Our customers load lathes with small robots. They need a gripper that picks up round parts from the outside and centres them, and we want our own pneumatic three-jaw centric gripper.

1. Volume is 500 a year. Works cost is at most €300 each, complete.
2. The three jaws move together, 8 mm each.
3. At 6 bar they grip with 1,200 N in total, on fingers up to 50 mm long. Fingers up to 100 mm are allowed and must do no harm at 8 bar.
4. Payload is 6 kg, at a friction of 0.1 and a safety factor of 2.
5. A full stroke takes 0.07 s at 6 bar.
6. Supply is filtered air, 3 to 8 bar, with power in both directions. The cell's valves lock the air in if the supply fails. Air comes through M5 fittings for 6 mm tube, or through two holes in the adapter plate, 34 mm off the dowel line and 15 mm to each side of its middle.
7. The adapter plate has three M6 threads on an 87 mm circle, one of them square to the dowel line on the air side, and two 4 mm dowels 92 mm apart. The bolts go in from the gripper's side.
8. Customers' fingers have two M4 screws 18 mm apart, with a 7 mm cross key and a 5 mm pin midway.
9. Customers' magnetic cylinder switches, for T-slots with a 5.2 mm mouth and 6.5 mm undercut, must report open and closed.
10. Without fingers and fittings it stays within a 130 mm circle with the jaws open, 75 mm of height and 1.6 kg.
11. It works among chips and coolant mist, for two million grips a year, and is greased on the robot with its fingers on.
12. Some lines will add a sprung plate that presses the part home. Leave places for its springs.
13. We are a mid-sized machine builder with general machining, sheet metal, printing and assembly. Foundries, forges, moulders, extruders, heat treaters, grinders and coaters are within reach.

# The design

The grip decides most of this design. 1,200 N over three jaws is 400 N each, and it has to be there at the end of a 50 mm finger, after friction. The payload follows from it: 1,200 N × 0.1 = 120 N against a weight of 59 N, a factor of 2. The structural case is 8 bar on 100 mm fingers, which I take as 400 × 8/6 = 533 N a jaw.

**One piston for three jaws**

Three small radial cylinders come to mind first. Each needs 400/0.6 = 667 mm², a bore of 29 mm before any friction, and something must still keep the jaws in step. One central piston along the axis synchronises them by geometry, so I take that, with a wedge that turns its stroke into three radial ones.

The bore is bounded on both sides. The M6 heads sit on the 87 mm circle in 10.5 mm counterbores, which reach in to a radius of 38.25 mm. An 80 mm bore would cut into them. A 50 mm bore with an 18 mm rod closes with 1,025 N, and my 40° wedge turns that into 1,220 N without friction, so nothing is left to lose. The standard 63 mm bore gives π/4 × (63² − 18²) × 0.6 = 1,718 N closing and leaves 6 mm of wall to the scallops where the bolts stand.

**The slope of the hooks**

Each arm of the wedge ends in a T-shaped hook that runs in a sloping T-slot of its jaw. At 40° from the centre line, 9.6 mm of piston gives 9.6 × tan 40° = 8.06 mm of jaw. At 45° the grip falls to about 1,030 N by the sum below. At 30° the piston needs 14 mm. The wedge's top already rises to 0.4 mm under the centre cover, so the head would have to be shorter, and the closed hooks would hold over less than 7 mm of height where they now have 11 mm.

The grip is worst with the jaws open, when 28 mm of foot is left in the slot. I allow 70 N for the seals and a friction of 0.1. Each hook then pulls its jaw down with 549 N and in with 549/tan(40° + 5.7°) = 536 N. A 50 mm finger tilts the jaw, and floor and plates push back with about 920 and 370 N, which costs 129 N. That leaves 407 N, or 1,220 N for three. That is too close to the 1,200 N to promise before a test.

If one jaw meets the work first, the rod feels up to 2,290/tan 40° = 2,730 N sideways at 8 bar. Leaving friction out, the line of that force crosses the axis about 32 to 35 mm above the mounting face, inside the bronze bush's guided length, so it hardly tilts the wedge. Over 18 × 8.3 mm it makes 18 MPa. The loaded undersides of a hook see about 1,190/(2 × 3.0 × 11.5) = 17 MPa when the jaws share the load.

**Jaws that go in from above**

Ball guides would lose less force, but they cost more and dislike chips. At €300 I choose greased plain slides. A jaw has to come down along its hook, so its slot must be open at the top. Three bolted plates then close the slots and hold the feet down. With 100 mm fingers at 8 bar and the jaws open, a jaw lifts against them with (533 × 122.5 − 740 × 26 − 722 × 9)/28 = 1.4 kN, or 4.2 kN if one jaw takes the whole force, for which plates and screws have yet to be worked out. One M4 screw tightened to 3 N m clamps with about 3.7 kN, and each plate has four, with two dowels for position.

Jaws, plates and wedge are 16MnCr5, case-hardened and ground where they slide. The jaw's foot has 0.05 mm of play in width and height. A 2.5 mm relief drilled along each root of the T-slot lets the grinding wheel run out and rounds the loaded corner. I estimate 520 MPa there in the worst case, still to be tested.

Grease enters at a flush nipple below each jaw and rises through the slot's floor at a radius of 34 mm. With the jaws closed, grooves take it across the sole, up the flanks and along the shoulders. With the jaws open it fills the T-slot.

**Body, air and sensing**

The body is 7075 aluminium, since steel would add roughly a kilogram. At 500 a year a casting would still need its bore, slots and faces cut, and would bring a pattern and the risk of pores under pressure. I turn and mill it from bar, hard anodise it, and allow 0.015 mm of growth on each sliding face. The scallops give a key straight access to the mounting bolts.

A stroke takes 30 cm³ at 7 bar absolute, or 0.21 normal litres, so 0.07 s means 3 litres a second. The air ways are 3 mm. Each M5 supply port meets a riser, which ends in a gallery. The opening gallery lies in a 65 mm step at the cylinder's mouth, so the piston's seal never crosses a cut edge. Both risers also come out through the bottom cover, where M4 plugs close them until a customer feeds air through the adapter. With a plain face there, the customer's plate would need grooves for the sealing rings, so the cover has a 6 mm seat round each outlet for a 4 × 1 O-ring. The cover lies 0.1 mm behind the mounting face, so a seat 0.65 mm deep squeezes the ring by 25%, and the adapter needs only a flat face with holes up to 4 mm wide. Between a supply port's core hole and the cover's recess 1.9 mm of metal is left.

The piston carries a neodymium ring for the switches. It lies in soft silicone with 0.5 mm on each side, because the warm aluminium grows more than the brittle ring. Everything on the piston is round, so it fits at any angle. Its hub stops on the bottom cover when closed, and its well stops on the bush when open. O-rings seal the piston, the rod and the bottom cover, retaining compound seals the bush's seat, and a split PTFE ring guides the piston. All are bought, like the screws, dowels and nipples. There are no cables inside; the switch leads leave by the grooves, and notches in the bottom cover let a switch slide in from below.

**Building and servicing it**

The wedge is wider than the hole in the dividing wall, so rod and piston must part.

- The bush, with its seal, is pressed in from below. Dowels and nipples follow.
- The wedge goes in from above, then the jaws one at a time, then the plates.
- The piston goes on from below while the wedge is held down, and an M6 screw joins them.
- The bottom cover follows. One flat lies 1 mm nearer the centre, so it enters one way only.
- The centre cover and label come last.

Jaws can be changed on the robot. For the piston's seal the gripper comes off its adapter, and two threads in the cover let its own screws jack it out.

**Check against the brief**

1. Cost: not costed; quotes must show the €300 before release. Bar stock without tooling, plain slides, O-rings and catalogue parts serve it.
2. Stroke: met at nominal sizes only. The hooks' play takes 0.04/cos 40° = 0.05 mm of the 8.06 mm, which leaves 8.00 mm and nothing for tolerances, so the piston's stroke must grow by these, still to be added up.
3. Grip: to be tested. I calculate about 1,220 N on greased slides, which leaves next to no margin. At a friction of 0.15 I expect about 1,020 N, a miss. If the test falls below 1,200 N, the hooks need a smaller angle and the piston a longer stroke. Strength with 100 mm fingers at 8 bar: to be tested.
4. Payload: to be tested along with the grip. With fingers up to 50 mm, 1,200 N gives a factor of 2.0 for a steady hold. With 100 mm fingers the same sum gives about 990 N at 6 bar, a factor of only 1.7. Whether they too must carry 6 kg at that pressure is still to be asked of the buyer; at 8 bar they reach 990 × (2,290 − 70)/(1,718 − 70) = 1,330 N, a factor of 2.3. Until then the manual limits their load at 6 bar to 5 kg by this sum, or to less if the grip test shows less.
5. Stroke time: to be tested.
6. Air: the M5 ports, power both ways and the feed from below, 34 mm off the dowel line and 15 mm to each side, are met. Two O-rings for the cover's seats and two plugs for the M5 ports lie in the box for that feed. Running at 3 bar is to be tested; by the sum above the grip is then only about 580 N, which can't hold 6 kg at a friction of 0.1. There are no springs to keep the grip, so it depends on the cell's valves and on tight seals. The manual therefore prescribes a pressure sensor between those valves and the closing port, which bars a lift, or has the robot set the part down, when the pressure is too low for a factor of 2; for 6 kg the same sums put that at about 5.8 bar with 50 mm fingers and 7.1 bar with 100 mm ones, and the grip test has to confirm both. The sensor is the cell's and no part of the gripper. The buyer has yet to agree to it and to a lower payload at low pressure.
7. Adapter: met, with three M6 bolts from above on 87 mm, one amid the air side, and two 4 mm dowel holes 92 mm apart.
8. Fingers: met, with M4 threads 18 mm apart, a 7 mm cross slot and a 5 mm hole midway. The cover's screw heads stand 1.15 mm above the finger faces, so fingers wider than 19 mm that reach over the centre need a relief.
9. Switches: the grooves fit. The magnet lies 10 mm inside their floor, so switching is to be tested.
10. Envelope: met, with a 114 mm circle (limit 130) and 66.7 mm of height (limit 75) over the screw heads. Added up piece by piece the mass is about 1.42 kg, under the 1.6 kg allowed.
11. Greasing on the robot: met. Two million grips a year among chips: to be tested. The slides have no wipers, which is the weak spot. If they wear too fast, the jaws need some; the fatigue of the T-slots' roots must be worked out. An apron on each jaw narrows the gap at the centre cover to about 0.4 mm, and when open it ends level with the cover's edge. An M5 port lets the user purge the wedge chamber.
12. Spring places: met, three seats 8.5 mm wide through the plates into the body.

No centring tolerance was asked for. The play in slides and hooks will set it, and I will measure it on the first units.

design.py (build123d, millimetres) builds the pieces and their assembly, and ends with product, the parts list, where each made piece names the folder of its shop programs. Its other words: bodies: what moves as one, the first standing still; joins: how the copies of a body hold; joints: a tree, each at 0 in the pose drawn; flexible: thin and springy; stops: copies that meet at the end of a range; loops: pins that close a linkage; order: each copy with the way it comes from, and how far; show: about six seconds of the product at work; stands: false if it is held, hung or bolted down; mounted: what a wall, door or bench holds; along: threaded on before the wire is fixed; carries: the load of its use; yearly: how many are made in a year; spec: the ratings, loads, sizes and flows of such a product; drives: what moves each axis; tools: tool points with their payload. Part 1 of 2:

FILE: design.py
"""Pneumatic three-jaw centric gripper, size 100: one piston, a wedge with three hooks, 8 mm of stroke a jaw."""
import math

from build123d import *


# Layout. A jaw's frame has x outward along its slide; a bay is the scallop between two lobes.
JAWS = 3
PITCH = 360 / JAWS
FRONT = -90
JAW_ANGLES = [FRONT + k * PITCH for k in range(JAWS)]
BAY_ANGLES = [a + PITCH / 2 for a in JAW_ANGLES]

# Holes
DRILL_POINT, JIG_DRILL_POINT = 140, 118
LEAD = 0.3
FUNNEL_POINT = 120  # included angle of the lead-ins on hooks and T-slots
ROOT_RADIUS = 0.5  # against cracks in the quench
THREAD_PITCH = {3: 0.5, 4: 0.7, 5: 0.8, 6: 1}
CLEARANCE_HOLE = {3: 3.4, 4: 4.5, 6: 6.6}
PIN_GRIP = 0.02  # a pressed pin's hole is reamed so much under size
PIN_M6 = 0.008
REAM_STOCK = 0.2
RUN_OUT = 3  # pitches of core hole under a blind thread

# Body, outside
BASE_D = 100
BODY_H = 57
BODY_EDGE = 0.5
ANODISE_UM = 30
ANODISE_GROWTH = ANODISE_UM / 2000  # half of the coat stands on each face; what runs in the body has room for it
FLANGE_H = 18
FLANGE_FILLET = 3
LEDGE_EDGE, LEDGE_ARC = 0.4, 50
LOBE_W = 46
LOBE_FLAT = 30
FLAT_R = math.sqrt(BASE_D**2 - LOBE_FLAT**2) / 2
BAY_R = 37.5
BAY_BLEND = 20
SLOT_W = 25
SLOT_DEPTH = 14
SLOT_Z = BODY_H - SLOT_DEPTH

# Mounting face: three ISO 4762 M6 bolts from above, two ISO 8734 dowels
MOUNT_PCD = 87
MOUNT_M = 6
MOUNT_SINK_D = 10.5
MOUNT_SINK = 7
LOCATE_PITCH = 92
LOCATE_D = 4  # H7
LOCATE_DEPTH = 7

# Standard T-slots (slot 8, undercut 6.5 x 3.2) for two drop-in or slide-in magnetic cylinder switches
SWITCH_ANGLES = [FRONT - 30, FRONT + 30]
SWITCH_W = 5.2
SWITCH_FLOOR_R = 37.5
SWITCH_TOP = 49.5
SWITCH_MOUTH = 1.5
SWITCH_T_W = 6.5
SWITCH_T_DEPTH = 3.2
SWITCH_T_TOP = 42

# Label and grease nipples
LABEL_Z = 18
LABEL_RECESS_L, LABEL_RECESS_W = 28.5, 10
LABEL_RECESS_DEPTH = 1.2
LABEL_GAP = 0.25
LABEL_T = 0.5
NIPPLE_Z = 38
NIPPLE_D, NIPPLE_LEAD = 6, 0.4
NIPPLE_L, NIPPLE_OVERSIZE = 6, 0.04

# Grease rises through the slot's floor. With the jaws closed it follows grooves across the sole, up the flanks and along the shoulders;
# with the jaws open it fills the T-slot under the hook.
GREASE_WAY_D, GREASE_R = 2, 34
GREASE_WAY_L = FLAT_R - GREASE_R + GREASE_WAY_D / 4
GREASE_RISER_L = SLOT_Z - NIPPLE_Z + GREASE_WAY_D / 4
GREASE_GROOVE_D, GREASE_GROOVE_DEPTH = 2, 0.6
GREASE_FLUTE_D, GREASE_FLUTE_DEPTH = 6, 0.8
GREASE_TRACK, GREASE_TRACK_RS = 10.3, (15, 37)  # stays under the plates all through the stroke

# Cylinder. A wider step at its mouth takes the cover's seal and the opening air, so that the piston's seal crosses no cut edge.
RECESS_DEPTH = 5
BORE_D = 63  # honed
BORE_LEAD_L = 2
STEP_D, STEP_TOP = 65, 10.6
STEP_LEAD_L, STEP_LEAD = 1.4, 0.7
HONE_RELIEF_D, HONE_RELIEF_H = 63.5, 1.5
ROD_D = 18
ROD_PLAY = 0.05  # 0.03 once the bush is pressed in
ROD_GROUND_D = ROD_D - ROD_PLAY
STROKE = 9.6
PISTON_Z = RECESS_DEPTH
PISTON_HUB_H, PISTON_RIM_H, PISTON_WELL_DEPTH = 6.5, 9.5, 7
PISTON_H = PISTON_HUB_H + PISTON_RIM_H
HEAD_ROOM = 0.9  # over the open piston
ROOF_Z = PISTON_Z + PISTON_H + STROKE + HEAD_ROOM
WALL_T = 5
CHAMBER_Z = ROOF_Z + WALL_T
CHAMBER_W, CHAMBER_R, CHAMBER_CORNER, CHAMBER_HUB_D = 16, 31.5, 5.5, 25

# Rod bush: it guides the wedge on the greased side of the rod seal, and its flange stops the opening piston
BUSH_SEAT_D, BUSH_GRIP = 23, 0.04
BUSH_FLANGE_D = 26
BUSH_Z = PISTON_Z + PISTON_H - PISTON_WELL_DEPTH + STROKE
BUSH_FLANGE_H = ROOF_Z - BUSH_Z
BUSH_L = CHAMBER_Z - LEAD - BUSH_Z
BUSH_LEAD_L, BUSH_LEAD = 0.6, 0.2
BUSH_LIP_D, BUSH_LIP_H = ROD_D + 0.2, 1.2  # clear of the rod

# O-rings (bore, cord) and their grooves: sliding ones are squeezed 14%, the others 23 to 25%
PISTON_SEAL = (58, 2.5)
PISTON_GROOVE_D, PISTON_GROOVE_W, PISTON_GROOVE_Z = 58.7, 3.4, PISTON_HUB_H + 4.8
ROD_SEAL = (ROD_D, 2)
ROD_GROOVE_D, ROD_GROOVE_W = 21.4, 2.7
COVER_SEAL = (62, 1.5)
COVER_GROOVE_D, COVER_GROOVE_W, COVER_GROOVE_Z = 62.7, 2, STEP_LEAD_L
END_SEAL = (7, 1.5)
END_SEAT_D, END_SEAT_DEPTH = END_SEAL[0] + 2 * END_SEAL[1], 1.15
FEED_SEAL = (4, 1)
FEED_SEAT_D, FEED_SEAT_DEPTH = FEED_SEAL[0] + 2 * FEED_SEAL[1], 0.75

# Air: M5 ports to ISO 16030
PORT_M = 5
PORT_THREAD = 6
PURGE_Z = 48.5
PURGE_ANGLE = BAY_ANGLES[2]
PURGE_LEAD = 0.6
AIR_WAY_D = 3
PORT_X, PORT_Y, PORT_Z = 15, 45.5, FLANGE_H / 2
PORT_FACE_D = 15  # seats a push-in fitting for 6 mm tube, 12 across flats
RISER_Y = 34
PORT_WAY_L = PORT_Y - RISER_Y + AIR_WAY_D / 4
PURGE_WAY_L = BAY_R - SLOT_W / 2
GALLERY_D, GALLERY_H, GALLERY_R = 22, 2, 26.5
FEEDS = {"opening": (-PORT_X, STEP_TOP), "closing": (PORT_X, ROOF_Z)}  # x of port and riser, top of the gallery
PLUG_M, PLUG_L = 4, 4  # taken out for hoseless supply

# Bottom cover and its recess
RECESS_D, RECESS_FLAT_R, RECESS_CORNER = 84, 39, 8
RECESS_KEY_R = 38  # one flat lies nearer, so that the cover goes in one way only
COVER_GAP = 0.1
COVER_T = RECESS_DEPTH - COVER_GAP
COVER_NOTCH_R, COVER_NOTCH_W, COVER_NOTCH_CORNER = 36.5, 7.5, 2.5  # passes a slide-in switch
SPIGOT_D, SPIGOT_H, SPIGOT_LEAD = STEP_D - 0.1, 4.5, 0.5
DISH_D, DISH_DEPTH = 52, 2
WELL_D = 36  # its floor stops the closing piston
BOTTOM_SCREW_M, BOTTOM_SCREW_L, BOTTOM_SCREW_THREAD = 4, 12, 8.5
BOTTOM_SCREW_R, BOTTOM_SCREW_SPREAD = 36.5, 15
BOTTOM_SCREW_ANGLES = [a + side * BOTTOM_SCREW_SPREAD for a in JAW_ANGLES for side in (-1, 1)]
SUNK_HEAD, HEAD_SUNK = 2.24, 0.15  # ISO 10642: head over thread diameter, and how far it lies under the face
JACK_R = 37.5  # two opposite threads, in which the cover's own screws jack it out

# Piston: round in every feature, so that it fits the rod at any angle
PISTON_D = BORE_D - 0.4
PISTON_EDGE = 0.4
PISTON_HUB_D = WELL_D - 2  # it is gripped here
PISTON_WELL_D = BUSH_FLANGE_D + 1
WEAR_RING_T, WEAR_RING_W, WEAR_RING_SPLIT = 1.5, 2.5, 1.5
WEAR_GROOVE_D, WEAR_GROOVE_W, WEAR_GROOVE_Z = BORE_D - 2 * WEAR_RING_T - 0.06, 2.6, PISTON_HUB_H + 1.2
ROD_SEAT_DEPTH = 3
ROD_SEAT_Z = PISTON_H - PISTON_WELL_DEPTH - ROD_SEAT_DEPTH
PISTON_SCREW_M, PISTON_SCREW_L, PISTON_SCREW_THREAD = 6, 16, 13
MAGNET_D, MAGNET_BORE, MAGNET_H = 55, 47, 3
MAGNET_GAP = 0.5  # on each side, for an elastic bed: the warm piston grows and the brittle ring does not
MAGNET_SUNK = 0.2
MAGNET_SEAT_DEPTH = MAGNET_H + MAGNET_SUNK

# Wedge and hooks. The back of a hook passes through HOOK_R at the top of the body when the jaws are closed.
SLOPE = 40  # from the centre line
JAW_STROKE = STROKE * math.tan(math.radians(SLOPE))
HOOK_R = 15
HOOK_W, HOOK_T, HOOK_WEB = 14, 4.5, 6.6
HOOK_PLAY = 0.04
T_SLOT_W, T_MOUTH_W, LIP_T = 16.5, 7, 4
LIP_ROOM = 0.3
HOOK_LEAD, HOOK_LEAD_DEPTH = 0.6, 0.8
T_SLOT_LEAD, T_SLOT_LEAD_DEPTH = 1, 1.4
T_RELIEF_D, T_RELIEF_L = 2.5, 21  # drilled from the sole along each root of the T-slot, to just past the shoulders
T_RELIEF_IN = 0.7  # from a relief's axis to both faces of its corner
WEDGE_Z = PISTON_Z + ROD_SEAT_Z
WEDGE_D, WEDGE_HEAD_H, WEDGE_FILLET = 58, 17, 6
ROD_L = CHAMBER_Z + 0.5 - WEDGE_Z
WEDGE_H = ROD_L + WEDGE_HEAD_H
ROD_LEAD_L, ROD_LEAD = 1.2, 0.5
ROD_RELIEF_D, ROD_RELIEF_W = 16.5, 1.2  # run-out for the grinding wheel

# Guide plates
PLATE_T = 7
PLATE_TOP = BODY_H + PLATE_T
PLATE_GAP = 15.5
PLATE_LOBE_W = 45
PLATE_BAY_R = 32.5
PLATE_BLEND = 12
PLATE_CORNER = 1
PLATE_EDGE, PLATE_UNDER_EDGE = 0.6, 0.5
PLATE_NOSE_R = 10
PLATE_SCREW_M, PLATE_SCREW_L = 4, 12
PLATE_SCREW_THREAD = 10.5
PLATE_SCREW_RS = (22.5, 41.5)
PLATE_ROW = 17
PLATE_SINK_D, PLATE_SINK = 8, 4.1
DOWEL_R = sum(PLATE_SCREW_RS) / 2
DOWEL_D, DOWEL_L = 4, 10
DOWEL_DEPTH = 1.5 * DOWEL_D
DOWEL_SLIP_D = DOWEL_D + 0.03  # ground E7, so that the plate lifts off
DOWEL_LEAD = 0.4
STAR_R = 25.5  # spring seats for the optional pressing star
STAR_SINK_D, STAR_SINK = 10.5, 3
STAR_D = 8.5
STAR_DEPTH = 5

# Jaws
SLIDE_PLAY = 0.05
FOOT_W, FOOT_H = SLOT_W - 2 * ANODISE_GROWTH - SLIDE_PLAY, SLOT_DEPTH - SLIDE_PLAY
HEEL_R = 9
HEEL_CUT = 1.5  # off each corner, which passes the next jaw on the way in
HEEL_EDGE = 0.4
NECK_W = 15
JAW_H = 22.5  # the pads stand 0.5 over the centre cover
PAD_L = 29
PAD_EDGE = 0.8
END_EDGE = 0.6
PAD_MID_R = FLAT_R - PAD_L / 2
APRON_R, APRON_GAP = 10, 0.4  # under the centre cover
APRON_H = PLATE_TOP - SLOT_Z - APRON_GAP
KEY_W, KEY_DEPTH = 7, 4
FINGER_M, FINGER_PITCH, FINGER_LEAD = 4, 18, 0.8
FINGER_THREAD = 7.5
FINGER_PIN_D = 5
FINGER_PIN_DEPTH = 5
ARCH_W, ARCH_H = 8.5, 9
ARCH_DEPTH = 11  # ends over the slot's floor, outside the grease riser

# Centre cover
CAP_D, CAP_T = 41, 1
CAP_GAP = 0.6  # to the pads of the closed jaws
CAP_FLAT_R = FLAT_R - PAD_L - CAP_GAP
CAP_SCREW_M, CAP_SCREW_L, CAP_SCREW_R = 3, 6, 14.5

# Ratings
BAR, MAX_BAR = 6, 8
CLOSING_NEWTONS = round(math.pi / 4 * (BORE_D**2 - ROD_D**2) * BAR / 10)
STROKE_SECONDS = 0.07
GRIP_NEWTONS = 1200  # of the three jaws together, on fingers up to 50 long
FINGER_L = 100  # the longest that is allowed
PAYLOAD_KG = 6  # at a friction of 0.1 and a safety factor of 2

BOTTOM = (Align.CENTER, Align.CENTER, Align.MIN)
TOP = (Align.CENTER, Align.CENTER, Align.MAX)
OUTWARD = (Align.MIN, Align.CENTER)


def polar(r, angle, across=0):
    """The point r along the ray at that angle, and so far to its left."""
    c, s = math.cos(math.radians(angle)), math.sin(math.radians(angle))
    return r * c - across * s, r * s + across * c


def radial(r, angle, z):
    """A plane that faces outward along the ray at that angle, with its y upward."""
    return Plane(origin=(*polar(r, angle), z), x_dir=(*polar(0, angle, 1), 0), z_dir=(*polar(1, angle), 0))


def slope_plane(z):
    """The back of a hook: x runs down the slope, z out of the wedge."""
    return Plane(Pos(HOOK_R, 0, z) * Rot(0, 90 - SLOPE, 0))


def slope_r(z, under=0):
    """The radius at that height of a plane so far under the back of a closed hook."""
    return HOOK_R + (BODY_H - z) * math.tan(math.radians(SLOPE)) - under / math.cos(math.radians(SLOPE))


def gallery_angle(x):
    """The ray from the centre line to the air riser at x."""
    return math.degrees(math.atan2(RISER_Y, x))


def riser_length(gallery_top):
    """From the floor of the cover's recess into a gallery."""
    return gallery_top - GALLERY_H / 4 - RECESS_DEPTH


def turned(outline):
    """A solid of revolution about z, from its (radius, z) corners."""
    with BuildPart() as solid:
        with BuildSketch(Plane.XZ):
            Polygon(*outline, align=None)
        revolve(axis=Axis.Z)
    return solid.part


def point_length(d, point=DRILL_POINT):
    return d / 2 / math.tan(math.radians(point / 2))


def hole(*steps, lead=0, point=DRILL_POINT):
    """A stepped hole down from z = 0: (diameter, depth) for each step, with a 90 degree lead-in and the drill's point."""
    r = steps[0][0] / 2
    outline, z = [(0, 0), (r + lead, 0)], -lead
    for d, depth in steps:
        outline += [p for p in ((d / 2, z), (d / 2, -depth)) if p != outline[-1]]
        z = -depth
    return turned(outline + [(0, z - point_length(steps[-1][0], point))])


def sink(d, depth):
    """A counterbore in a piece that is hardened."""
    with BuildPart() as cutter:
        Cylinder(d / 2, depth, align=TOP)
        fillet(cutter.edges().sort_by(Axis.Z)[0], ROOT_RADIUS)
    return cutter.part


def funnel_run(depth):
    return depth * math.tan(math.radians(FUNNEL_POINT / 2))


def funnel(length, width, lead, depth):
    """The lead-in round an oblong opening; it narrows upward from z = 0."""
    with BuildPart() as cutter:
        with BuildSketch(Plane.XY.offset(depth)):
            RectangleRounded(length + 2 * lead, width + 2 * lead, funnel_run(depth) + 0.05)
        extrude(amount=-2 * depth)
        floor = cutter.faces().sort_by(Axis.Z)[-1]
        chamfer(floor.edges(), funnel_run(depth), depth, reference=floor)
    return cutter.part


def grease_groove(start, end):
    """A round-bottomed groove between two points of the face z = 0."""
    a, b = (Vector(*p, GREASE_GROOVE_D / 2 - GREASE_GROOVE_DEPTH) for p in (start, end))
    with BuildPart() as cutter:
        with BuildSketch(Plane((a + b) / 2, x_dir=b - a)):
            SlotCenterToCenter((b - a).length, GREASE_GROOVE_D)
            split(bisect_by=Plane.XZ)
        revolve(axis=Axis(a, b - a))
    return cutter.part


def tapped(m, depth):
    """The two steps of a blind metric thread."""
    return (m, depth), (m - THREAD_PITCH[m], depth + RUN_OUT * THREAD_PITCH[m])


def reamed(d, depth, under=0):
    """The two steps of a blind reamed hole."""
    return (d - under, depth), (d - REAM_STOCK, depth + 0.6)


def bay_corner(wall_r, lobe_w):
    """Half the length of a bay's straight wall, to where it meets the side of a lobe."""
    half = math.radians(PITCH / 2)
    return (wall_r * math.sin(half) - lobe_w / 2) / math.cos(half)


def bay_outline(wall_r, lobe_w, blend):
    """The scallop between two lobes, open toward +x."""
    near, far = bay_corner(wall_r, lobe_w), bay_corner(BASE_D, lobe_w)
    with BuildSketch() as bay:
        Polygon((wall_r, near), (wall_r, -near), (BASE_D, -far), (BASE_D, far), align=None)
        fillet(bay.vertices().group_by(Axis.X)[0], blend)
    return bay.sketch


def lobed_disc(d, flat_r, start):
    """A disc with three flats, the first at the angle start."""
    with BuildSketch() as disc:
        Circle(d / 2)
        with PolarLocations(flat_r, JAWS, start):
            Rectangle(d, d, align=OUTWARD, mode=Mode.SUBTRACT)
    return disc.sketch


def cover_outline(gap):
    """The bottom cover's flange, cut back at the mounting bolts."""
    with BuildSketch() as outline:
        add(lobed_disc(RECESS_D - 2 * gap, RECESS_FLAT_R - gap, BAY_ANGLES[0]))
        with PolarLocations(RECESS_KEY_R - gap, 1, BAY_ANGLES[0]):
            Rectangle(RECESS_D, RECESS_D, align=OUTWARD, mode=Mode.SUBTRACT)
        fillet(outline.vertices(), RECESS_CORNER - gap)
    return outline.sketch


def chamber_outline():
    """The pocket that the wedge sinks into."""
    with BuildSketch() as chamber:
        with PolarLocations(0, JAWS, FRONT):
            RectangleRounded(CHAMBER_R, CHAMBER_W, CHAMBER_CORNER, align=OUTWARD)
        Circle(CHAMBER_HUB_D / 2)
    return chamber.sketch


def land_outline(wall_r, lobe_w, blend, gap):
    """What lies between two jaws, with the bay on +x: a top land of the body, or a guide plate."""
    with BuildSketch() as outline:
        add(lobed_disc(BASE_D, FLAT_R, PITCH / 2))
        add(bay_outline(wall_r, lobe_w, blend), mode=Mode.SUBTRACT)
        for side in (-1, 1):
            with Locations(Rot(0, 0, side * PITCH / 2) * Pos(0, side * (BASE_D - gap) / 2)):
                Rectangle(2 * BASE_D, BASE_D, mode=Mode.SUBTRACT)
    return outline.sketch


def rows(radii, angles):
    """Places in the two rows of holes beside each jaw."""
    return [polar(r, a, side * PLATE_ROW) for a in angles for side in (-1, 1) for r in radii]


def plate_rows(radii):
    """The same places on one guide plate."""
    return [polar(r, side * PITCH / 2, -side * PLATE_ROW) for side in (-1, 1) for r in radii]


def make_bay_cutter():
    with BuildPart() as cutter:
        with BuildSketch(Plane.XY.offset(FLANGE_H)):
            add(bay_outline(BAY_R, LOBE_W, BAY_BLEND))
        extrude(amount=BODY_H)
        fillet(cutter.edges().group_by(Axis.Z)[0].sort_by(Axis.X)[:-1], FLANGE_FILLET)
    return cutter.part


def make_body():
    base, step, bore, seat = BASE_D / 2, STEP_D / 2, BORE_D / 2, BUSH_SEAT_D / 2
    with BuildPart() as body:
        # Three lobes on a round flange
        Cylinder(base, BODY_H, align=BOTTOM)
        chamfer(body.edges().sort_by(Axis.Z)[0], BODY_EDGE)
        with PolarLocations(FLAT_R, JAWS, FRONT):
            Box(BASE_D, BASE_D, BODY_H, align=(Align.MIN, Align.CENTER, Align.MIN), mode=Mode.SUBTRACT)
        with PolarLocations(0, JAWS, BAY_ANGLES[0]):
            add(make_bay_cutter(), mode=Mode.SUBTRACT)
        for angle in BAY_ANGLES:
            with BuildSketch(Plane.XZ.rotated((0, 0, angle - LEDGE_ARC / 2))):
                Polygon((base + LEDGE_EDGE, FLANGE_H - 2 * LEDGE_EDGE), (base + LEDGE_EDGE, FLANGE_H), (base - LEDGE_EDGE, FLANGE_H), align=None)
            revolve(axis=Axis.Z, revolution_arc=LEDGE_ARC, mode=Mode.SUBTRACT)

        # Jaw slots
        with BuildSketch(Plane.XY.offset(SLOT_Z)):
            with PolarLocations(0, JAWS, FRONT):
                Rectangle(base, SLOT_W, align=OUTWARD)
        extrude(amount=SLOT_DEPTH, mode=Mode.SUBTRACT)
        chamfer(body.edges().group_by(Axis.Z)[-1], BODY_EDGE)
        with BuildSketch(Plane.XY.offset(CHAMBER_Z)):
            add(chamber_outline())
        extrude(amount=SLOT_Z - CHAMBER_Z, mode=Mode.SUBTRACT)

        # Cover recess, stepped cylinder with a run-out for the hone, and the rod bush's seat
        with BuildSketch():
            add(cover_outline(0))
        extrude(amount=RECESS_DEPTH, mode=Mode.SUBTRACT)
        chamfer(body.faces().sort_by(Axis.Z)[0].inner_wires()[0].edges(), LEAD)
        add(turned([(0, RECESS_DEPTH), (step + STEP_LEAD, RECESS_DEPTH), (step, RECESS_DEPTH + STEP_LEAD_L), (step, STEP_TOP), (bore, STEP_TOP + BORE_LEAD_L), (bore, ROOF_Z),
                    (seat + LEAD, ROOF_Z), (seat, ROOF_Z + LEAD), (seat, CHAMBER_Z), (0, CHAMBER_Z)]), mode=Mode.SUBTRACT)
        with Locations((0, 0, ROOF_Z)):
            Cylinder(HONE_RELIEF_D / 2, HONE_RELIEF_H, align=TOP, mode=Mode.SUBTRACT)

        # Holes from above
        with Locations((0, 0, BODY_H)):
            with Locations(*rows(PLATE_SCREW_RS, JAW_ANGLES)):
                add(hole(*tapped(PLATE_SCREW_M, PLATE_SCREW_THREAD), lead=LEAD), mode=Mode.SUBTRACT)
            with Locations(*rows([DOWEL_R], JAW_ANGLES)):
                add(hole(*reamed(DOWEL_D, DOWEL_DEPTH, PIN_GRIP), lead=LEAD), mode=Mode.SUBTRACT)
            with PolarLocations(STAR_R, JAWS, BAY_ANGLES[0]):
                add(hole((STAR_D, STAR_DEPTH), point=180), mode=Mode.SUBTRACT)
            with PolarLocations(MOUNT_PCD / 2, JAWS, BAY_ANGLES[0]):
                add(hole((MOUNT_SINK_D, BODY_H - FLANGE_H + MOUNT_SINK), (CLEARANCE_HOLE[MOUNT_M], BODY_H)), mode=Mode.SUBTRACT)

        # Holes from below
        with Locations(*[Pos(side * LOCATE_PITCH / 2, 0) * Rot(180, 0, 0) for side in (-1, 1)]):
            add(hole(*reamed(LOCATE_D, LOCATE_DEPTH), lead=LEAD), mode=Mode.SUBTRACT)
        with Locations(*[Pos(*polar(BOTTOM_SCREW_R, a), RECESS_DEPTH) * Rot(180, 0, 0) for a in BOTTOM_SCREW_ANGLES]):
            add(hole(*tapped(BOTTOM_SCREW_M, BOTTOM_SCREW_THREAD), lead=LEAD), mode=Mode.SUBTRACT)

        # Each port meets a riser, which ends in a gallery: opening air in the step under the piston, closing air at the roof
        for x, top in FEEDS.values():
            with Locations(Pos(x, PORT_Y, PORT_Z) * Rot(-90, 0, 0)):
                Cylinder(PORT_FACE_D / 2, base - PORT_Y, align=BOTTOM, mode=Mode.SUBTRACT)
                add(hole(*tapped(PORT_M, PORT_THREAD), (AIR_WAY_D, PORT_WAY_L), lead=LEAD), mode=Mode.SUBTRACT)
            with Locations(Pos(x, RISER_Y, RECESS_DEPTH) * Rot(180, 0, 0)):
                add(hole((AIR_WAY_D, riser_length(top))), mode=Mode.SUBTRACT)
            with Locations((*polar(GALLERY_R, gallery_angle(x)), top)):
                Cylinder(GALLERY_D / 2, GALLERY_H, align=TOP, mode=Mode.SUBTRACT)

        # Purge port into the wedge chamber, and a grease way from each nipple to the floor of its slot
        with Locations(radial(BAY_R, PURGE_ANGLE, PURGE_Z)):
            add(hole(*tapped(PORT_M, PORT_THREAD), lead=PURGE_LEAD, point=JIG_DRILL_POINT), mode=Mode.SUBTRACT)
            add(hole((AIR_WAY_D, PURGE_WAY_L)), mode=Mode.SUBTRACT)
        with Locations(*[radial(FLAT_R, a, NIPPLE_Z) for a in JAW_ANGLES]):
            add(hole(*reamed(NIPPLE_D, NIPPLE_L), lead=NIPPLE_LEAD, point=JIG_DRILL_POINT), mode=Mode.SUBTRACT)
            add(hole((GREASE_WAY_D, GREASE_WAY_L), point=JIG_DRILL_POINT), mode=Mode.SUBTRACT)
        with Locations(*[(*polar(GREASE_R, a), SLOT_Z) for a in JAW_ANGLES]):
            add(hole((GREASE_WAY_D, GREASE_RISER_L)), mode=Mode.SUBTRACT)

        # Label recess
        with BuildSketch(radial(FLAT_R, FRONT, LABEL_Z)):
            SlotOverall(LABEL_RECESS_L, LABEL_RECESS_W, rotation=90)
        extrude(amount=-LABEL_RECESS_DEPTH, mode=Mode.SUBTRACT)

        # Switch slots, each with a chamfer where it leaves the flange
        for angle, side in zip(SWITCH_ANGLES, (-1, 1)):
            for width, top, depth in ((SWITCH_W, SWITCH_TOP, base - SWITCH_FLOOR_R), (SWITCH_T_W, SWITCH_T_TOP, SWITCH_T_DEPTH)):
                with BuildSketch(radial(SWITCH_FLOOR_R, angle, 0)):
                    SlotOverall(2 * top, width, rotation=90)
                extrude(amount=depth, mode=Mode.SUBTRACT)
            with BuildSketch():
                Polygon(*[polar(r, angle, side * across) for r, across in
                          ((base - SWITCH_MOUTH, SWITCH_W / 2), (base, SWITCH_W / 2), (base, SWITCH_W / 2 + SWITCH_MOUTH))][::side], align=None)
            extrude(amount=FLANGE_H, mode=Mode.SUBTRACT)
    return body.part


def plate_outline():
    """One guide plate, which spans the bay on +x."""
    with BuildSketch() as outline:
        add(land_outline(PLATE_BAY_R, PLATE_LOBE_W, PLATE_BLEND, PLATE_GAP))
        Rectangle(2 * PLATE_NOSE_R, PLATE_NOSE_R, mode=Mode.SUBTRACT)
        fillet(outline.vertices().group_by(Axis.X)[-1], PLATE_CORNER)
    return outline.sketch


def make_guide_plate():
    with BuildPart() as plate:
        extrude(plate_outline(), amount=PLATE_T)
        chamfer(plate.edges().group_by(Axis.Z)[-1], PLATE_EDGE)
        chamfer(plate.edges().group_by(Axis.Z)[0], PLATE_UNDER_EDGE)
        with Locations((0, 0, PLATE_T)):
            with Locations(*plate_rows(PLATE_SCREW_RS)):
                add(sink(PLATE_SINK_D, PLATE_SINK), mode=Mode.SUBTRACT)
                Hole(CLEARANCE_HOLE[PLATE_SCREW_M] / 2)
            with Locations(*plate_rows([DOWEL_R])):
                CounterSinkHole(DOWEL_SLIP_D / 2, DOWEL_D / 2 + DOWEL_LEAD, counter_sink_angle=90)
            with Locations((STAR_R, 0)):
                add(sink(STAR_SINK_D, STAR_SINK), mode=Mode.SUBTRACT)
                Hole(STAR_D / 2)
            with Locations((CAP_SCREW_R, 0)):
                Hole(CAP_SCREW_M / 2)
        with Locations(*[Pos(*place) * Rot(180, 0, 0) for place in plate_rows([DOWEL_R])]):
            CounterSinkHole(DOWEL_SLIP_D / 2, DOWEL_D / 2 + LEAD, counter_sink_angle=90)
    return plate.part


def foot_corners(half):
    """Clockwise round a jaw's foot of that half width; the heel's corners are cut square to the next jaw."""
    heel = FOOT_W / 2 - HEEL_CUT
    flank_r = HEEL_R + (half - heel) * math.tan(math.radians(PITCH / 2))
    return [(flank_r, half), (FLAT_R, half), (FLAT_R, -half), (flank_r, -half), (HEEL_R, -heel), (HEEL_R, heel)]


def relief_mouths():
    """Where the reliefs of a T-slot start in the sole: two along its floor, then two along its lips."""
    return [(slope_r(SLOT_Z, under), side * (T_SLOT_W / 2 - T_RELIEF_IN)) for under in (T_RELIEF_IN, HOOK_T - T_RELIEF_IN) for side in (-1, 1)]


def make_jaw():
    """x from the gripper's centre line with the jaw closed, z from the sole."""
    with BuildPart() as jaw:
        # Foot, neck with its apron, and two pads beside the key slot
        with BuildSketch():
            Polygon(*foot_corners(FOOT_W / 2)[::-1], align=None)
        extrude(amount=FOOT_H)
        chamfer(jaw.edges().group_by(Axis.Z)[-1].sort_by(Axis.X)[:3], HEEL_EDGE)
        with BuildSketch(Plane.XZ):
            Polygon((APRON_R, FOOT_H), (FLAT_R, FOOT_H), (FLAT_R, JAW_H), (FLAT_R - PAD_L, JAW_H), (FLAT_R - PAD_L, APRON_H), (APRON_R, APRON_H), align=None)
            with Locations((PAD_MID_R, JAW_H)):
                Rectangle(KEY_W, 2 * KEY_DEPTH, mode=Mode.SUBTRACT)
        extrude(amount=NECK_W / 2, both=True)
        shoulder_edges = jaw.edges().filter_by(Axis.X).filter_by_position(Axis.Z, FOOT_H - 0.1, FOOT_H + 0.1)
        fillet(shoulder_edges.sort_by(Axis.Y)[1:-1], ROOT_RADIUS)
        chamfer(jaw.edges().group_by(Axis.Z)[-1], PAD_EDGE)
        end_edges = jaw.faces().sort_by(Axis.X)[-1].edges()
        chamfer(end_edges.filter_by_position(Axis.Z, FOOT_H - 0.1, JAW_H - 2 * PAD_EDGE), END_EDGE)

        # Finger threads and locating hole
        with Locations((PAD_MID_R, 0, JAW_H)):
            with GridLocations(FINGER_PITCH, 0, 2, 1):
                add(hole(*tapped(FINGER_M, FINGER_THREAD), lead=FINGER_LEAD), mode=Mode.SUBTRACT)
            with Locations((0, 0, -KEY_DEPTH)):
                add(hole(*reamed(FINGER_PIN_D, FINGER_PIN_DEPTH), lead=LEAD), mode=Mode.SUBTRACT)

        # Arch in the outer end
        with BuildSketch(Plane.YZ.offset(FLAT_R)):
            SlotOverall(2 * ARCH_H, ARCH_W, rotation=90)
        extrude(amount=-ARCH_DEPTH, mode=Mode.SUBTRACT)
        end_edges = jaw.faces().sort_by(Axis.X)[-1].edges()
        chamfer(end_edges.filter_by_position(Axis.Y, -ARCH_W / 2 - 0.1, ARCH_W / 2 + 0.1).filter_by_position(Axis.Z, 0.1, ARCH_H + 0.1), LEAD)

        # Grease grooves across the sole, up the flanks and along the shoulders
        with Locations(Rot(180, 0, 0)):
            add(grease_groove((GREASE_R, -SLOT_W / 2), (GREASE_R, SLOT_W / 2)), mode=Mode.SUBTRACT)
        for side in (-1, 1):
            with Locations((GREASE_R, side * (FOOT_W / 2 + GREASE_FLUTE_D / 2 - GREASE_FLUTE_DEPTH))):
                Cylinder(GREASE_FLUTE_D / 2, FOOT_H, align=BOTTOM, mode=Mode.SUBTRACT)
            with Locations((0, 0, FOOT_H)):
                add(grease_groove(*[(r, side * GREASE_TRACK) for r in GREASE_TRACK_RS]), mode=Mode.SUBTRACT)
                add(grease_groove((GREASE_R, side * (GREASE_TRACK + GREASE_GROOVE_D / 4)), (GREASE_R, side * SLOT_W / 2)), mode=Mode.SUBTRACT)

        # Sloping T-slot for the wedge's hook, with a lead-in in the sole
        with Locations(slope_plane(SLOT_DEPTH)):
            Box(BASE_D, T_SLOT_W, HOOK_T, align=TOP, mode=Mode.SUBTRACT)
            Box(BASE_D, T_MOUTH_W, HOOK_T + LIP_T, align=TOP, mode=Mode.SUBTRACT)
            with Locations((0, 0, -HOOK_T - LIP_T)):
                Box(BASE_D, SLOT_W, SLOT_W, align=TOP, mode=Mode.SUBTRACT)
        with Locations((slope_r(SLOT_Z, HOOK_T / 2), 0)):
            add(funnel(slope_r(SLOT_Z) - slope_r(SLOT_Z, HOOK_T), T_SLOT_W, T_SLOT_LEAD, T_SLOT_LEAD_DEPTH), mode=Mode.SUBTRACT)

        # Reliefs round the T-slot's loaded roots and let the grinding wheel run out
        with Locations(*[Pos(*mouth) * Rot(0, 180 - SLOPE, 0) * Pos(0, 0, T_RELIEF_D) for mouth in relief_mouths()]):
            add(hole((T_RELIEF_D, T_RELIEF_D + T_RELIEF_L)), mode=Mode.SUBTRACT)
    return jaw.part


def wedge_outline():
    """The wedge's three arms, the first on +x."""
    with BuildSketch() as outline:
        with PolarLocations(0, JAWS):
            Rectangle(WEDGE_D, HOOK_W, align=OUTWARD)
        fillet(outline.vertices().sort_by_distance((0, 0, 0))[:JAWS], WEDGE_FILLET)
        Circle(WEDGE_D / 2, mode=Mode.INTERSECT)
    return outline.sketch


def groove_mouth():
    """Where a groove beside a hook's web opens in the wedge's top: its middle, its length and its width."""
    inner, outer = (slope_r(WEDGE_Z + WEDGE_H, under) for under in (HOOK_T + LIP_T + LIP_ROOM, HOOK_T))
    return ((inner + outer) / 2, (HOOK_WEB + T_SLOT_W) / 4), outer - inner, (T_SLOT_W - HOOK_WEB) / 2


def make_wedge():
    """Rod and three hooks in one piece, z from the rod's end"""
    rod = ROD_GROUND_D / 2
    groove_h = LIP_T + LIP_ROOM
    (mouth_r, mouth_across), *mouth = groove_mouth()
    with BuildPart() as wedge:
        with BuildSketch(Plane.XY.offset(ROD_L)):
            add(wedge_outline())
        extrude(amount=WEDGE_HEAD_H)
        for k in range(JAWS):
            with Locations(Rot(0, 0, k * PITCH) * slope_plane(BODY_H - WEDGE_Z).location):
                with Locations((0, 0, -HOOK_PLAY / 2)):
                    Box(BASE_D, SLOT_W, SLOT_W, align=BOTTOM, mode=Mode.SUBTRACT)
                with Locations((0, 0, HOOK_PLAY / 2 - HOOK_T)):
                    with GridLocations(0, HOOK_WEB + HOOK_W, 1, 2):
                        Box(BASE_D, HOOK_W, groove_h, align=TOP, mode=Mode.SUBTRACT)
            with Locations(*[Rot(0, 0, k * PITCH) * Pos(mouth_r, side * mouth_across, WEDGE_H) * Rot(180, 0, 0) for side in (-1, 1)]):
                add(funnel(*mouth, HOOK_LEAD, HOOK_LEAD_DEPTH), mode=Mode.SUBTRACT)
        add(turned([(0, 0), (rod - ROD_LEAD, 0), (rod, ROD_LEAD_L), (rod, ROD_L - ROD_RELIEF_W),
                    (ROD_RELIEF_D / 2, ROD_L - ROD_RELIEF_W), (ROD_RELIEF_D / 2, ROD_L), (0, ROD_L)]))
        with Locations(Rot(180, 0, 0)):
            add(hole(*tapped(PISTON_SCREW_M, PISTON_SCREW_THREAD), lead=LEAD), mode=Mode.SUBTRACT)
    return wedge.part


def ring_groove(outer_d, root_d, z, width):
    with BuildPart() as groove:
        with BuildSketch(Plane.XY.offset(z)):
            Circle(outer_d / 2 + 1)
            Circle(root_d / 2, mode=Mode.SUBTRACT)
        extrude(amount=width)
    return groove.part


def make_rod_bush():
    """z from the face that stops the piston"""
    with BuildPart() as bush:
        Cylinder(BUSH_FLANGE_D / 2, BUSH_FLANGE_H, align=BOTTOM)
        chamfer(bush.edges().sort_by(Axis.Z)[0], LEAD)
        Cylinder((BUSH_SEAT_D + BUSH_GRIP) / 2, BUSH_L, align=BOTTOM)
        chamfer(bush.edges().sort_by(Axis.Z)[-1], BUSH_LEAD, BUSH_LEAD_L, reference=bush.faces().sort_by(Axis.Z)[-1])
        with Locations((0, 0, BUSH_L)):
            CounterSinkHole(ROD_D / 2, ROD_D / 2 + LEAD, counter_sink_angle=90)
        with Locations(Rot(180, 0, 0)):
            add(hole((BUSH_LIP_D, BUSH_LIP_H), lead=LEAD, point=180), mode=Mode.SUBTRACT)
        with Locations((0, 0, BUSH_LIP_H)):
            Cylinder(ROD_GROOVE_D / 2, ROD_GROOVE_W, align=BOTTOM, mode=Mode.SUBTRACT)
    return bush.part


def make_piston():
    """z from the end of the hub"""
    with BuildPart() as piston:
        with Locations((0, 0, PISTON_HUB_H)):
            Cylinder(PISTON_D / 2, PISTON_RIM_H, align=BOTTOM)
        chamfer(piston.edges().filter_by(GeomType.CIRCLE), PISTON_EDGE)
        Cylinder(PISTON_HUB_D / 2, PISTON_HUB_H, align=BOTTOM)
        chamfer(piston.edges().sort_by(Axis.Z)[0], PISTON_EDGE)
        add(ring_groove(PISTON_D, WEAR_GROOVE_D, WEAR_GROOVE_Z, WEAR_GROOVE_W), mode=Mode.SUBTRACT)
        add(ring_groove(PISTON_D, PISTON_GROOVE_D, PISTON_GROOVE_Z, PISTON_GROOVE_W), mode=Mode.SUBTRACT)
        with Locations((0, 0, PISTON_H)):
            add(hole((PISTON_WELL_D, PISTON_WELL_DEPTH), lead=LEAD, point=180), mode=Mode.SUBTRACT)
        with Locations((0, 0, PISTON_H - PISTON_WELL_DEPTH)):
            add(hole((ROD_D, ROD_SEAT_DEPTH), (END_SEAT_D, ROD_SEAT_DEPTH + END_SEAT_DEPTH), lead=LEAD, point=180), mode=Mode.SUBTRACT)
        with Locations(Rot(180, 0, 0)):
            CounterSinkHole(CLEARANCE_HOLE[PISTON_SCREW_M] / 2, SUNK_HEAD * PISTON_SCREW_M / 2 + HEAD_SUNK, counter_sink_angle=90)
        with BuildSketch(Plane.XY.offset(PISTON_H)):
            Circle(MAGNET_D / 2 + MAGNET_GAP)
            Circle(MAGNET_BORE / 2 - MAGNET_GAP, mode=Mode.SUBTRACT)
        extrude(amount=-MAGNET_SEAT_DEPTH, mode=Mode.SUBTRACT)
        chamfer(piston.edges().group_by(Axis.Z)[-1].sort_by(SortBy.RADIUS)[1:3], LEAD)
    return piston.part


def make_bottom_cover():
    """z from the face that seats in the body"""
    with BuildPart() as cover:
        with BuildSketch():
            add(cover_outline(COVER_GAP))
            for angle in SWITCH_ANGLES:
                with Locations(Rot(0, 0, angle) * Pos(COVER_NOTCH_R, 0)):
                    RectangleRounded(RECESS_D, COVER_NOTCH_W, COVER_NOTCH_CORNER, align=OUTWARD, mode=Mode.SUBTRACT)
        extrude(amount=-COVER_T)
        Cylinder(SPIGOT_D / 2, SPIGOT_H, align=BOTTOM)
        chamfer(cover.edges().sort_by(Axis.Z)[-1], SPIGOT_LEAD)
        add(ring_groove(SPIGOT_D, COVER_GROOVE_D, COVER_GROOVE_Z, COVER_GROOVE_W), mode=Mode.SUBTRACT)
        with Locations((0, 0, SPIGOT_H)):
            add(hole((WELL_D, SPIGOT_H), lead=LEAD, point=180), mode=Mode.SUBTRACT)
        with Locations((0, 0, -COVER_T)):
            Hole(DISH_D / 2, DISH_DEPTH)
        with Locations((-PORT_X, RISER_Y), (PORT_X, RISER_Y)):
            add(hole((FEED_SEAT_D, FEED_SEAT_DEPTH), (PLUG_M, COVER_T)), mode=Mode.SUBTRACT)
        # Seats for the same O-rings against the adapter plate, which lies COVER_GAP away
        with Locations(*[Pos(x, RISER_Y, -COVER_T) * Rot(180, 0, 0) for x in (-PORT_X, PORT_X)]):
            add(hole((FEED_SEAT_D, FEED_SEAT_DEPTH - COVER_GAP), point=180), mode=Mode.SUBTRACT)
        with PolarLocations(JACK_R, 2):
            Hole(BOTTOM_SCREW_M / 2)
        with Locations(*[Pos(*polar(BOTTOM_SCREW_R, a), -COVER_T) * Rot(180, 0, 0) for a in BOTTOM_SCREW_ANGLES]):
            CounterSinkHole(CLEARANCE_HOLE[BOTTOM_SCREW_M] / 2, SUNK_HEAD * BOTTOM_SCREW_M / 2 + HEAD_SUNK, counter_sink_angle=90)
    return cover.part


def make_centre_cover():
    with BuildPart() as cap:
        with BuildSketch():
            add(lobed_disc(CAP_D, CAP_FLAT_R, FRONT))
            with PolarLocations(CAP_SCREW_R, JAWS, BAY_ANGLES[0]):
                Circle(CLEARANCE_HOLE[CAP_SCREW_M] / 2, mode=Mode.SUBTRACT)
        extrude(amount=CAP_T)
    return cap.part


def make_label():
    with BuildPart() as label:
        with BuildSketch():
            SlotOverall(LABEL_RECESS_L - 2 * LABEL_GAP, LABEL_RECESS_W - 2 * LABEL_GAP, rotation=90)
        extrude(amount=LABEL_T)
    return label.part


# Bought parts
def socket(across_flats, z, depth):
    with BuildPart() as key:
        with BuildSketch(Plane.XY.offset(z)):
            RegularPolygon(across_flats / 2, 6, major_radius=False)
        extrude(amount=-depth)
    return key.part


def shank(m, length):
    """The corners of a screw's threaded end."""
    tip = min(0.12 * m, 0.6)
    return [(0, -length), (m / 2 - tip, -length), (m / 2, tip - length)]


def make_cap_screw(m, length, head_d, key):
    """ISO 4762"""
    with BuildPart() as screw:
        add(turned([*shank(m, length), (m / 2, 0), (head_d / 2, 0), (head_d / 2, 0.9 * m), (0.45 * head_d, m), (0, m)]))
        add(socket(key, m, 0.55 * m), mode=Mode.SUBTRACT)
    return screw.part


def make_button_screw(m, length, head_d=5.7, head_h=1.65, key=2):
    """ISO 7380"""
    with BuildPart() as screw:
        with BuildSketch(Plane.XZ):
            with BuildLine():
                Polyline((0.23 * head_d, head_h), (0, head_h), *shank(m, length), (m / 2, 0), (head_d / 2, 0), (head_d / 2, 0.15 * head_h))
                RadiusArc((head_d / 2, 0.15 * head_h), (0.23 * head_d, head_h), -0.55 * head_d)
            make_face()
        revolve(axis=Axis.Z)
        add(socket(key, head_h, 0.7 * head_h), mode=Mode.SUBTRACT)
    return screw.part


def make_countersunk_screw(m, length, key):
    """ISO 10642"""
    head_d = SUNK_HEAD * m
    with BuildPart() as screw:
        add(turned([*shank(m, length), (m / 2, (m - head_d) / 2), (head_d / 2, 0), (0, 0)]))
        add(socket(key, 0, 0.44 * m), mode=Mode.SUBTRACT)
    return screw.part


def make_grub_screw(m, length, key=2):
    """ISO 4026"""
    with BuildPart() as screw:
        add(turned([*shank(m, length), (m / 2, 0), (0, 0)]))
        add(socket(key, 0, 0.39 * m), mode=Mode.SUBTRACT)
    return screw.part


def make_magnet(edge=0.2):
    with BuildPart() as magnet:
        Cylinder(MAGNET_D / 2, MAGNET_H, align=BOTTOM)
        Hole(MAGNET_BORE / 2)
        chamfer(magnet.edges().filter_by(GeomType.CIRCLE), edge)
    return magnet.part


def make_dowel(d, length, lead=0.63):
    """ISO 8734; the tapered end goes in first."""
    r = (d + PIN_M6) / 2
    with BuildPart() as dowel:
        add(turned([(0, 0), (r - lead * math.tan(math.radians(15)), 0), (r, lead), (r, length), (0, length)]))
        fillet(dowel.edges().filter_by(GeomType.CIRCLE).sort_by(Axis.Z)[-1], 0.08 * d)
    return dowel.part


def make_o_ring(bore, cord):
    with BuildPart() as ring:
        Torus((bore + cord) / 2, cord / 2)
    return ring.part


def make_wear_ring():
    with BuildPart() as ring:
        with BuildSketch():
            Circle(WEAR_GROOVE_D / 2 + WEAR_RING_T)
            Circle(WEAR_GROOVE_D / 2, mode=Mode.SUBTRACT)
            Rectangle(BORE_D, WEAR_RING_SPLIT, align=OUTWARD, mode=Mode.SUBTRACT)
        extrude(amount=WEAR_RING_W)
    return ring.part


def make_grease_nipple(funnel_d=5.2, mouth_d=2.8, funnel_depth=0.8, edge=0.2):
    """Flush drive-in ball nipple; z from its face."""
    r = (NIPPLE_D + NIPPLE_OVERSIZE) / 2
    with BuildPart() as nipple:
        add(turned([(0, -NIPPLE_L), (r - edge, -NIPPLE_L), (r, 1 - NIPPLE_L), (r, -edge), (r - edge, 0), (funnel_d / 2, 0),
                    (mouth_d / 2, -funnel_depth), (mouth_d / 2, -2 * funnel_depth), (0, -2 * funnel_depth)]))
        with Locations((0, 0, -2 * funnel_depth)):
            Sphere(mouth_d / 2 - 0.1)
    return nipple.part

if __name__ == "__main__":
    plate, jaw = make_guide_plate(), make_jaw()
    plate_screw = make_cap_screw(PLATE_SCREW_M, PLATE_SCREW_L, head_d=7, key=3)
    cover_screw = make_button_screw(CAP_SCREW_M, CAP_SCREW_L)
    bottom_screw = make_countersunk_screw(BOTTOM_SCREW_M, BOTTOM_SCREW_L, key=2.5)
    plug, feed_seal = make_grub_screw(PLUG_M, PLUG_L), make_o_ring(*FEED_SEAL)
    dowel, nipple = make_dowel(DOWEL_D, DOWEL_L), make_grease_nipple()
    on_piston = Pos(0, 0, PISTON_Z) * Rot(0, 0, FRONT)
    upside_down = Rot(180, 0, 0)
    assembly = Compound(children=[
        Location() * make_body(),  # Body-1
        *[Rot(0, 0, a) * Pos(0, 0, BODY_H) * plate for a in BAY_ANGLES],  # Guide plate
        *[Pos(*p, PLATE_TOP - PLATE_SINK) * plate_screw for p in rows(PLATE_SCREW_RS, JAW_ANGLES)],  # Plate screw
        *[Pos(*p, BODY_H - DOWEL_DEPTH) * dowel for p in rows([DOWEL_R], JAW_ANGLES)],  # Plate dowel
        *[Rot(0, 0, a) * Pos(0, 0, SLOT_Z) * jaw for a in JAW_ANGLES],  # Jaw
        Pos(0, 0, PLATE_TOP) * make_centre_cover(),  # Centre cover-1
        *[Pos(*polar(CAP_SCREW_R, a), PLATE_TOP + CAP_T) * cover_screw for a in BAY_ANGLES],  # Cover screw
        *[radial(FLAT_R, a, NIPPLE_Z).location * nipple for a in JAW_ANGLES],  # Grease nipple
        radial(FLAT_R - LABEL_RECESS_DEPTH, FRONT, LABEL_Z).location * make_label(),  # Label-1
        Pos(0, 0, WEDGE_Z) * Rot(0, 0, FRONT) * make_wedge(),  # Wedge-1
        Pos(0, 0, BUSH_Z) * make_rod_bush(),  # Rod bush-1
        Pos(0, 0, BUSH_Z + BUSH_LIP_H + ROD_GROOVE_W / 2) * make_o_ring(*ROD_SEAL),  # Rod seal-1
        on_piston * make_piston(),  # Piston-1
        on_piston * Pos(0, 0, PISTON_GROOVE_Z + PISTON_GROOVE_W / 2) * make_o_ring(*PISTON_SEAL),  # Piston seal-1
        on_piston * Pos(0, 0, WEAR_GROOVE_Z + (WEAR_GROOVE_W - WEAR_RING_W) / 2) * make_wear_ring(),  # Wear ring-1
        on_piston * Pos(0, 0, ROD_SEAT_Z - END_SEAT_DEPTH / 2) * make_o_ring(*END_SEAL),  # Rod end seal-1
        on_piston * Pos(0, 0, PISTON_H - MAGNET_SEAT_DEPTH) * make_magnet(),  # Magnet-1
        on_piston * Pos(0, 0, HEAD_SUNK) * upside_down * make_countersunk_screw(PISTON_SCREW_M, PISTON_SCREW_L, key=4),  # Piston screw-1
        Pos(0, 0, RECESS_DEPTH) * make_bottom_cover(),  # Bottom cover-1
        Pos(0, 0, RECESS_DEPTH + COVER_GROOVE_Z + COVER_GROOVE_W / 2) * make_o_ring(*COVER_SEAL),  # Cover seal-1
        *[Pos(x, RISER_Y, RECESS_DEPTH - FEED_SEAT_DEPTH / 2) * feed_seal for x in (-PORT_X, PORT_X)],  # Feed seal
        *[Pos(x, RISER_Y, COVER_GAP + 0.1) * upside_down * plug for x in (-PORT_X, PORT_X)],  # Port plug
        *[Pos(*polar(BOTTOM_SCREW_R, a), COVER_GAP + HEAD_SUNK) * upside_down * bottom_screw for a in BOTTOM_SCREW_ANGLES],  # Bottom screw
    ])


def copies(name, count):
    return [f"{name}-{k + 1}" for k in range(count)]


def o_ring(size):
    return {"bought": "ORING {}x{}".format(*size), "material": "rubber NBR", "finish": "black rubber"}


UP, DOWN = [0, 0, 1], [0, 0, -1]
OUT = [[*polar(1, a), 0] for a in JAW_ANGLES]
DOWN_THE_SLOPE = [[*polar(math.sin(math.radians(SLOPE)), a), -math.cos(math.radians(SLOPE))] for a in JAW_ANGLES]
HOOK_MID_R = slope_r(SLOT_Z + SLOT_DEPTH / 2, HOOK_T / 2)
HOOK_RUN = (WEDGE_Z + WEDGE_H - SLOT_Z) / math.cos(math.radians(SLOPE))  # from where a jaw meets its hook down to the slot's floor
HARD_STEEL = "case-hardening steel 16MnCr5"

product = {
    "name": "Pneumatic three-jaw centric gripper",
    "yearly": 500,
    "pieces": {
        "Body": {"folder": "body", "material": "aluminium 7075-T6", "finish": "#7d7965 anodised aluminium"},
        "Guide plate": {"folder": "guide_plate", "material": HARD_STEEL, "finish": "#c4c0ad steel"},
        "Jaw": {"folder": "jaw", "material": HARD_STEEL, "finish": "#b5b19d steel"},
        "Wedge": {"folder": "wedge", "material": HARD_STEEL, "finish": "ground steel"},
        "Rod bush": {"folder": "rod_bush", "material": "phosphor bronze", "finish": "bronze"},
        "Piston": {"folder": "piston", "material": "aluminium 7075-T6", "finish": "aluminium"},
        "Bottom cover": {"folder": "bottom_cover", "material": "aluminium 6061-T6", "finish": "#aaa692 anodised aluminium"},
        "Centre cover": {"folder": "centre_cover", "material": "stainless steel 304", "finish": "#d2cebc stainless steel"},
        "Label": {"folder": "label", "material": "PET", "finish": "white plastic"},
        "Plate screw": {"bought": f"ISO4762 M{PLATE_SCREW_M}x{PLATE_SCREW_L}", "finish": "#77735f steel"},
        "Plate dowel": {"bought": f"hardened dowel pin {DOWEL_D} m6 x {DOWEL_L}, steel, ISO 8734", "material": "hardened steel, 60 HRC", "finish": "ground steel", "grams": 0.99},
        "Cover screw": {"bought": f"ISO7380 M{CAP_SCREW_M}x{CAP_SCREW_L}", "finish": "#77735f steel"},
        "Grease nipple": {"bought": f"flush drive-in ball grease nipple {NIPPLE_D} x {NIPPLE_L}", "material": "steel", "finish": "zinc steel", "grams": 0.9},
        "Rod seal": o_ring(ROD_SEAL),
        "Piston seal": o_ring(PISTON_SEAL),
        "Rod end seal": o_ring(END_SEAL),
        "Cover seal": o_ring(COVER_SEAL),
        "Feed seal": o_ring(FEED_SEAL),
        "Wear ring": {"bought": f"split piston guide ring {BORE_D} x {WEAR_RING_W} x {WEAR_RING_T}, filled PTFE", "material": "PTFE", "finish": "brown plastic", "grams": 1.6, "flexible": True},  # carbon-filled PTFE
        "Magnet": {"bought": f"piston ring magnet {MAGNET_D} x {MAGNET_BORE} x {MAGNET_H}, magnetised along, neodymium", "material": "neodymium", "finish": "nickel", "grams": 14.4},
        "Piston screw": {"bought": f"ISO10642 M{PISTON_SCREW_M}x{PISTON_SCREW_L}"},
        "Port plug": {"bought": f"ISO4026 M{PLUG_M}x{PLUG_L}"},
        "Bottom screw": {"bought": f"ISO10642 M{BOTTOM_SCREW_M}x{BOTTOM_SCREW_L}"},
    },
    "bodies": {
        "frame": ["Body-1"],
        "piston": ["Piston-1", "Wedge-1", "Piston seal-1", "Wear ring-1", "Rod end seal-1", "Piston screw-1", "Magnet-1"],
        **{f"jaw {k + 1}": [f"Jaw-{k + 1}"] for k in range(JAWS)},
    },
    "joins": [
        *[[c, "Body-1", "press"] for c in copies("Plate dowel", 2 * JAWS) + copies("Grease nipple", JAWS)],
        ["Rod bush-1", "Body-1", "press"],  # with retaining compound, which seals the seat
        ["Magnet-1", "Piston-1", "glue"],  # with elastic, neutral-cure silicone adhesive
        ["Label-1", "Body-1", "glue"],
        ["Piston screw-1", "Wedge-1", "glue"],
        *[[c, "Bottom cover-1", "glue"] for c in copies("Port plug", 2)],
        *[[c, "Body-1", "glue"] for c in copies("Plate screw", 4 * JAWS) + copies("Bottom screw", 2 * JAWS)],
        *[[c, plate, "glue"] for c, plate in zip(copies("Cover screw", JAWS), copies("Guide plate", JAWS))],
    ],
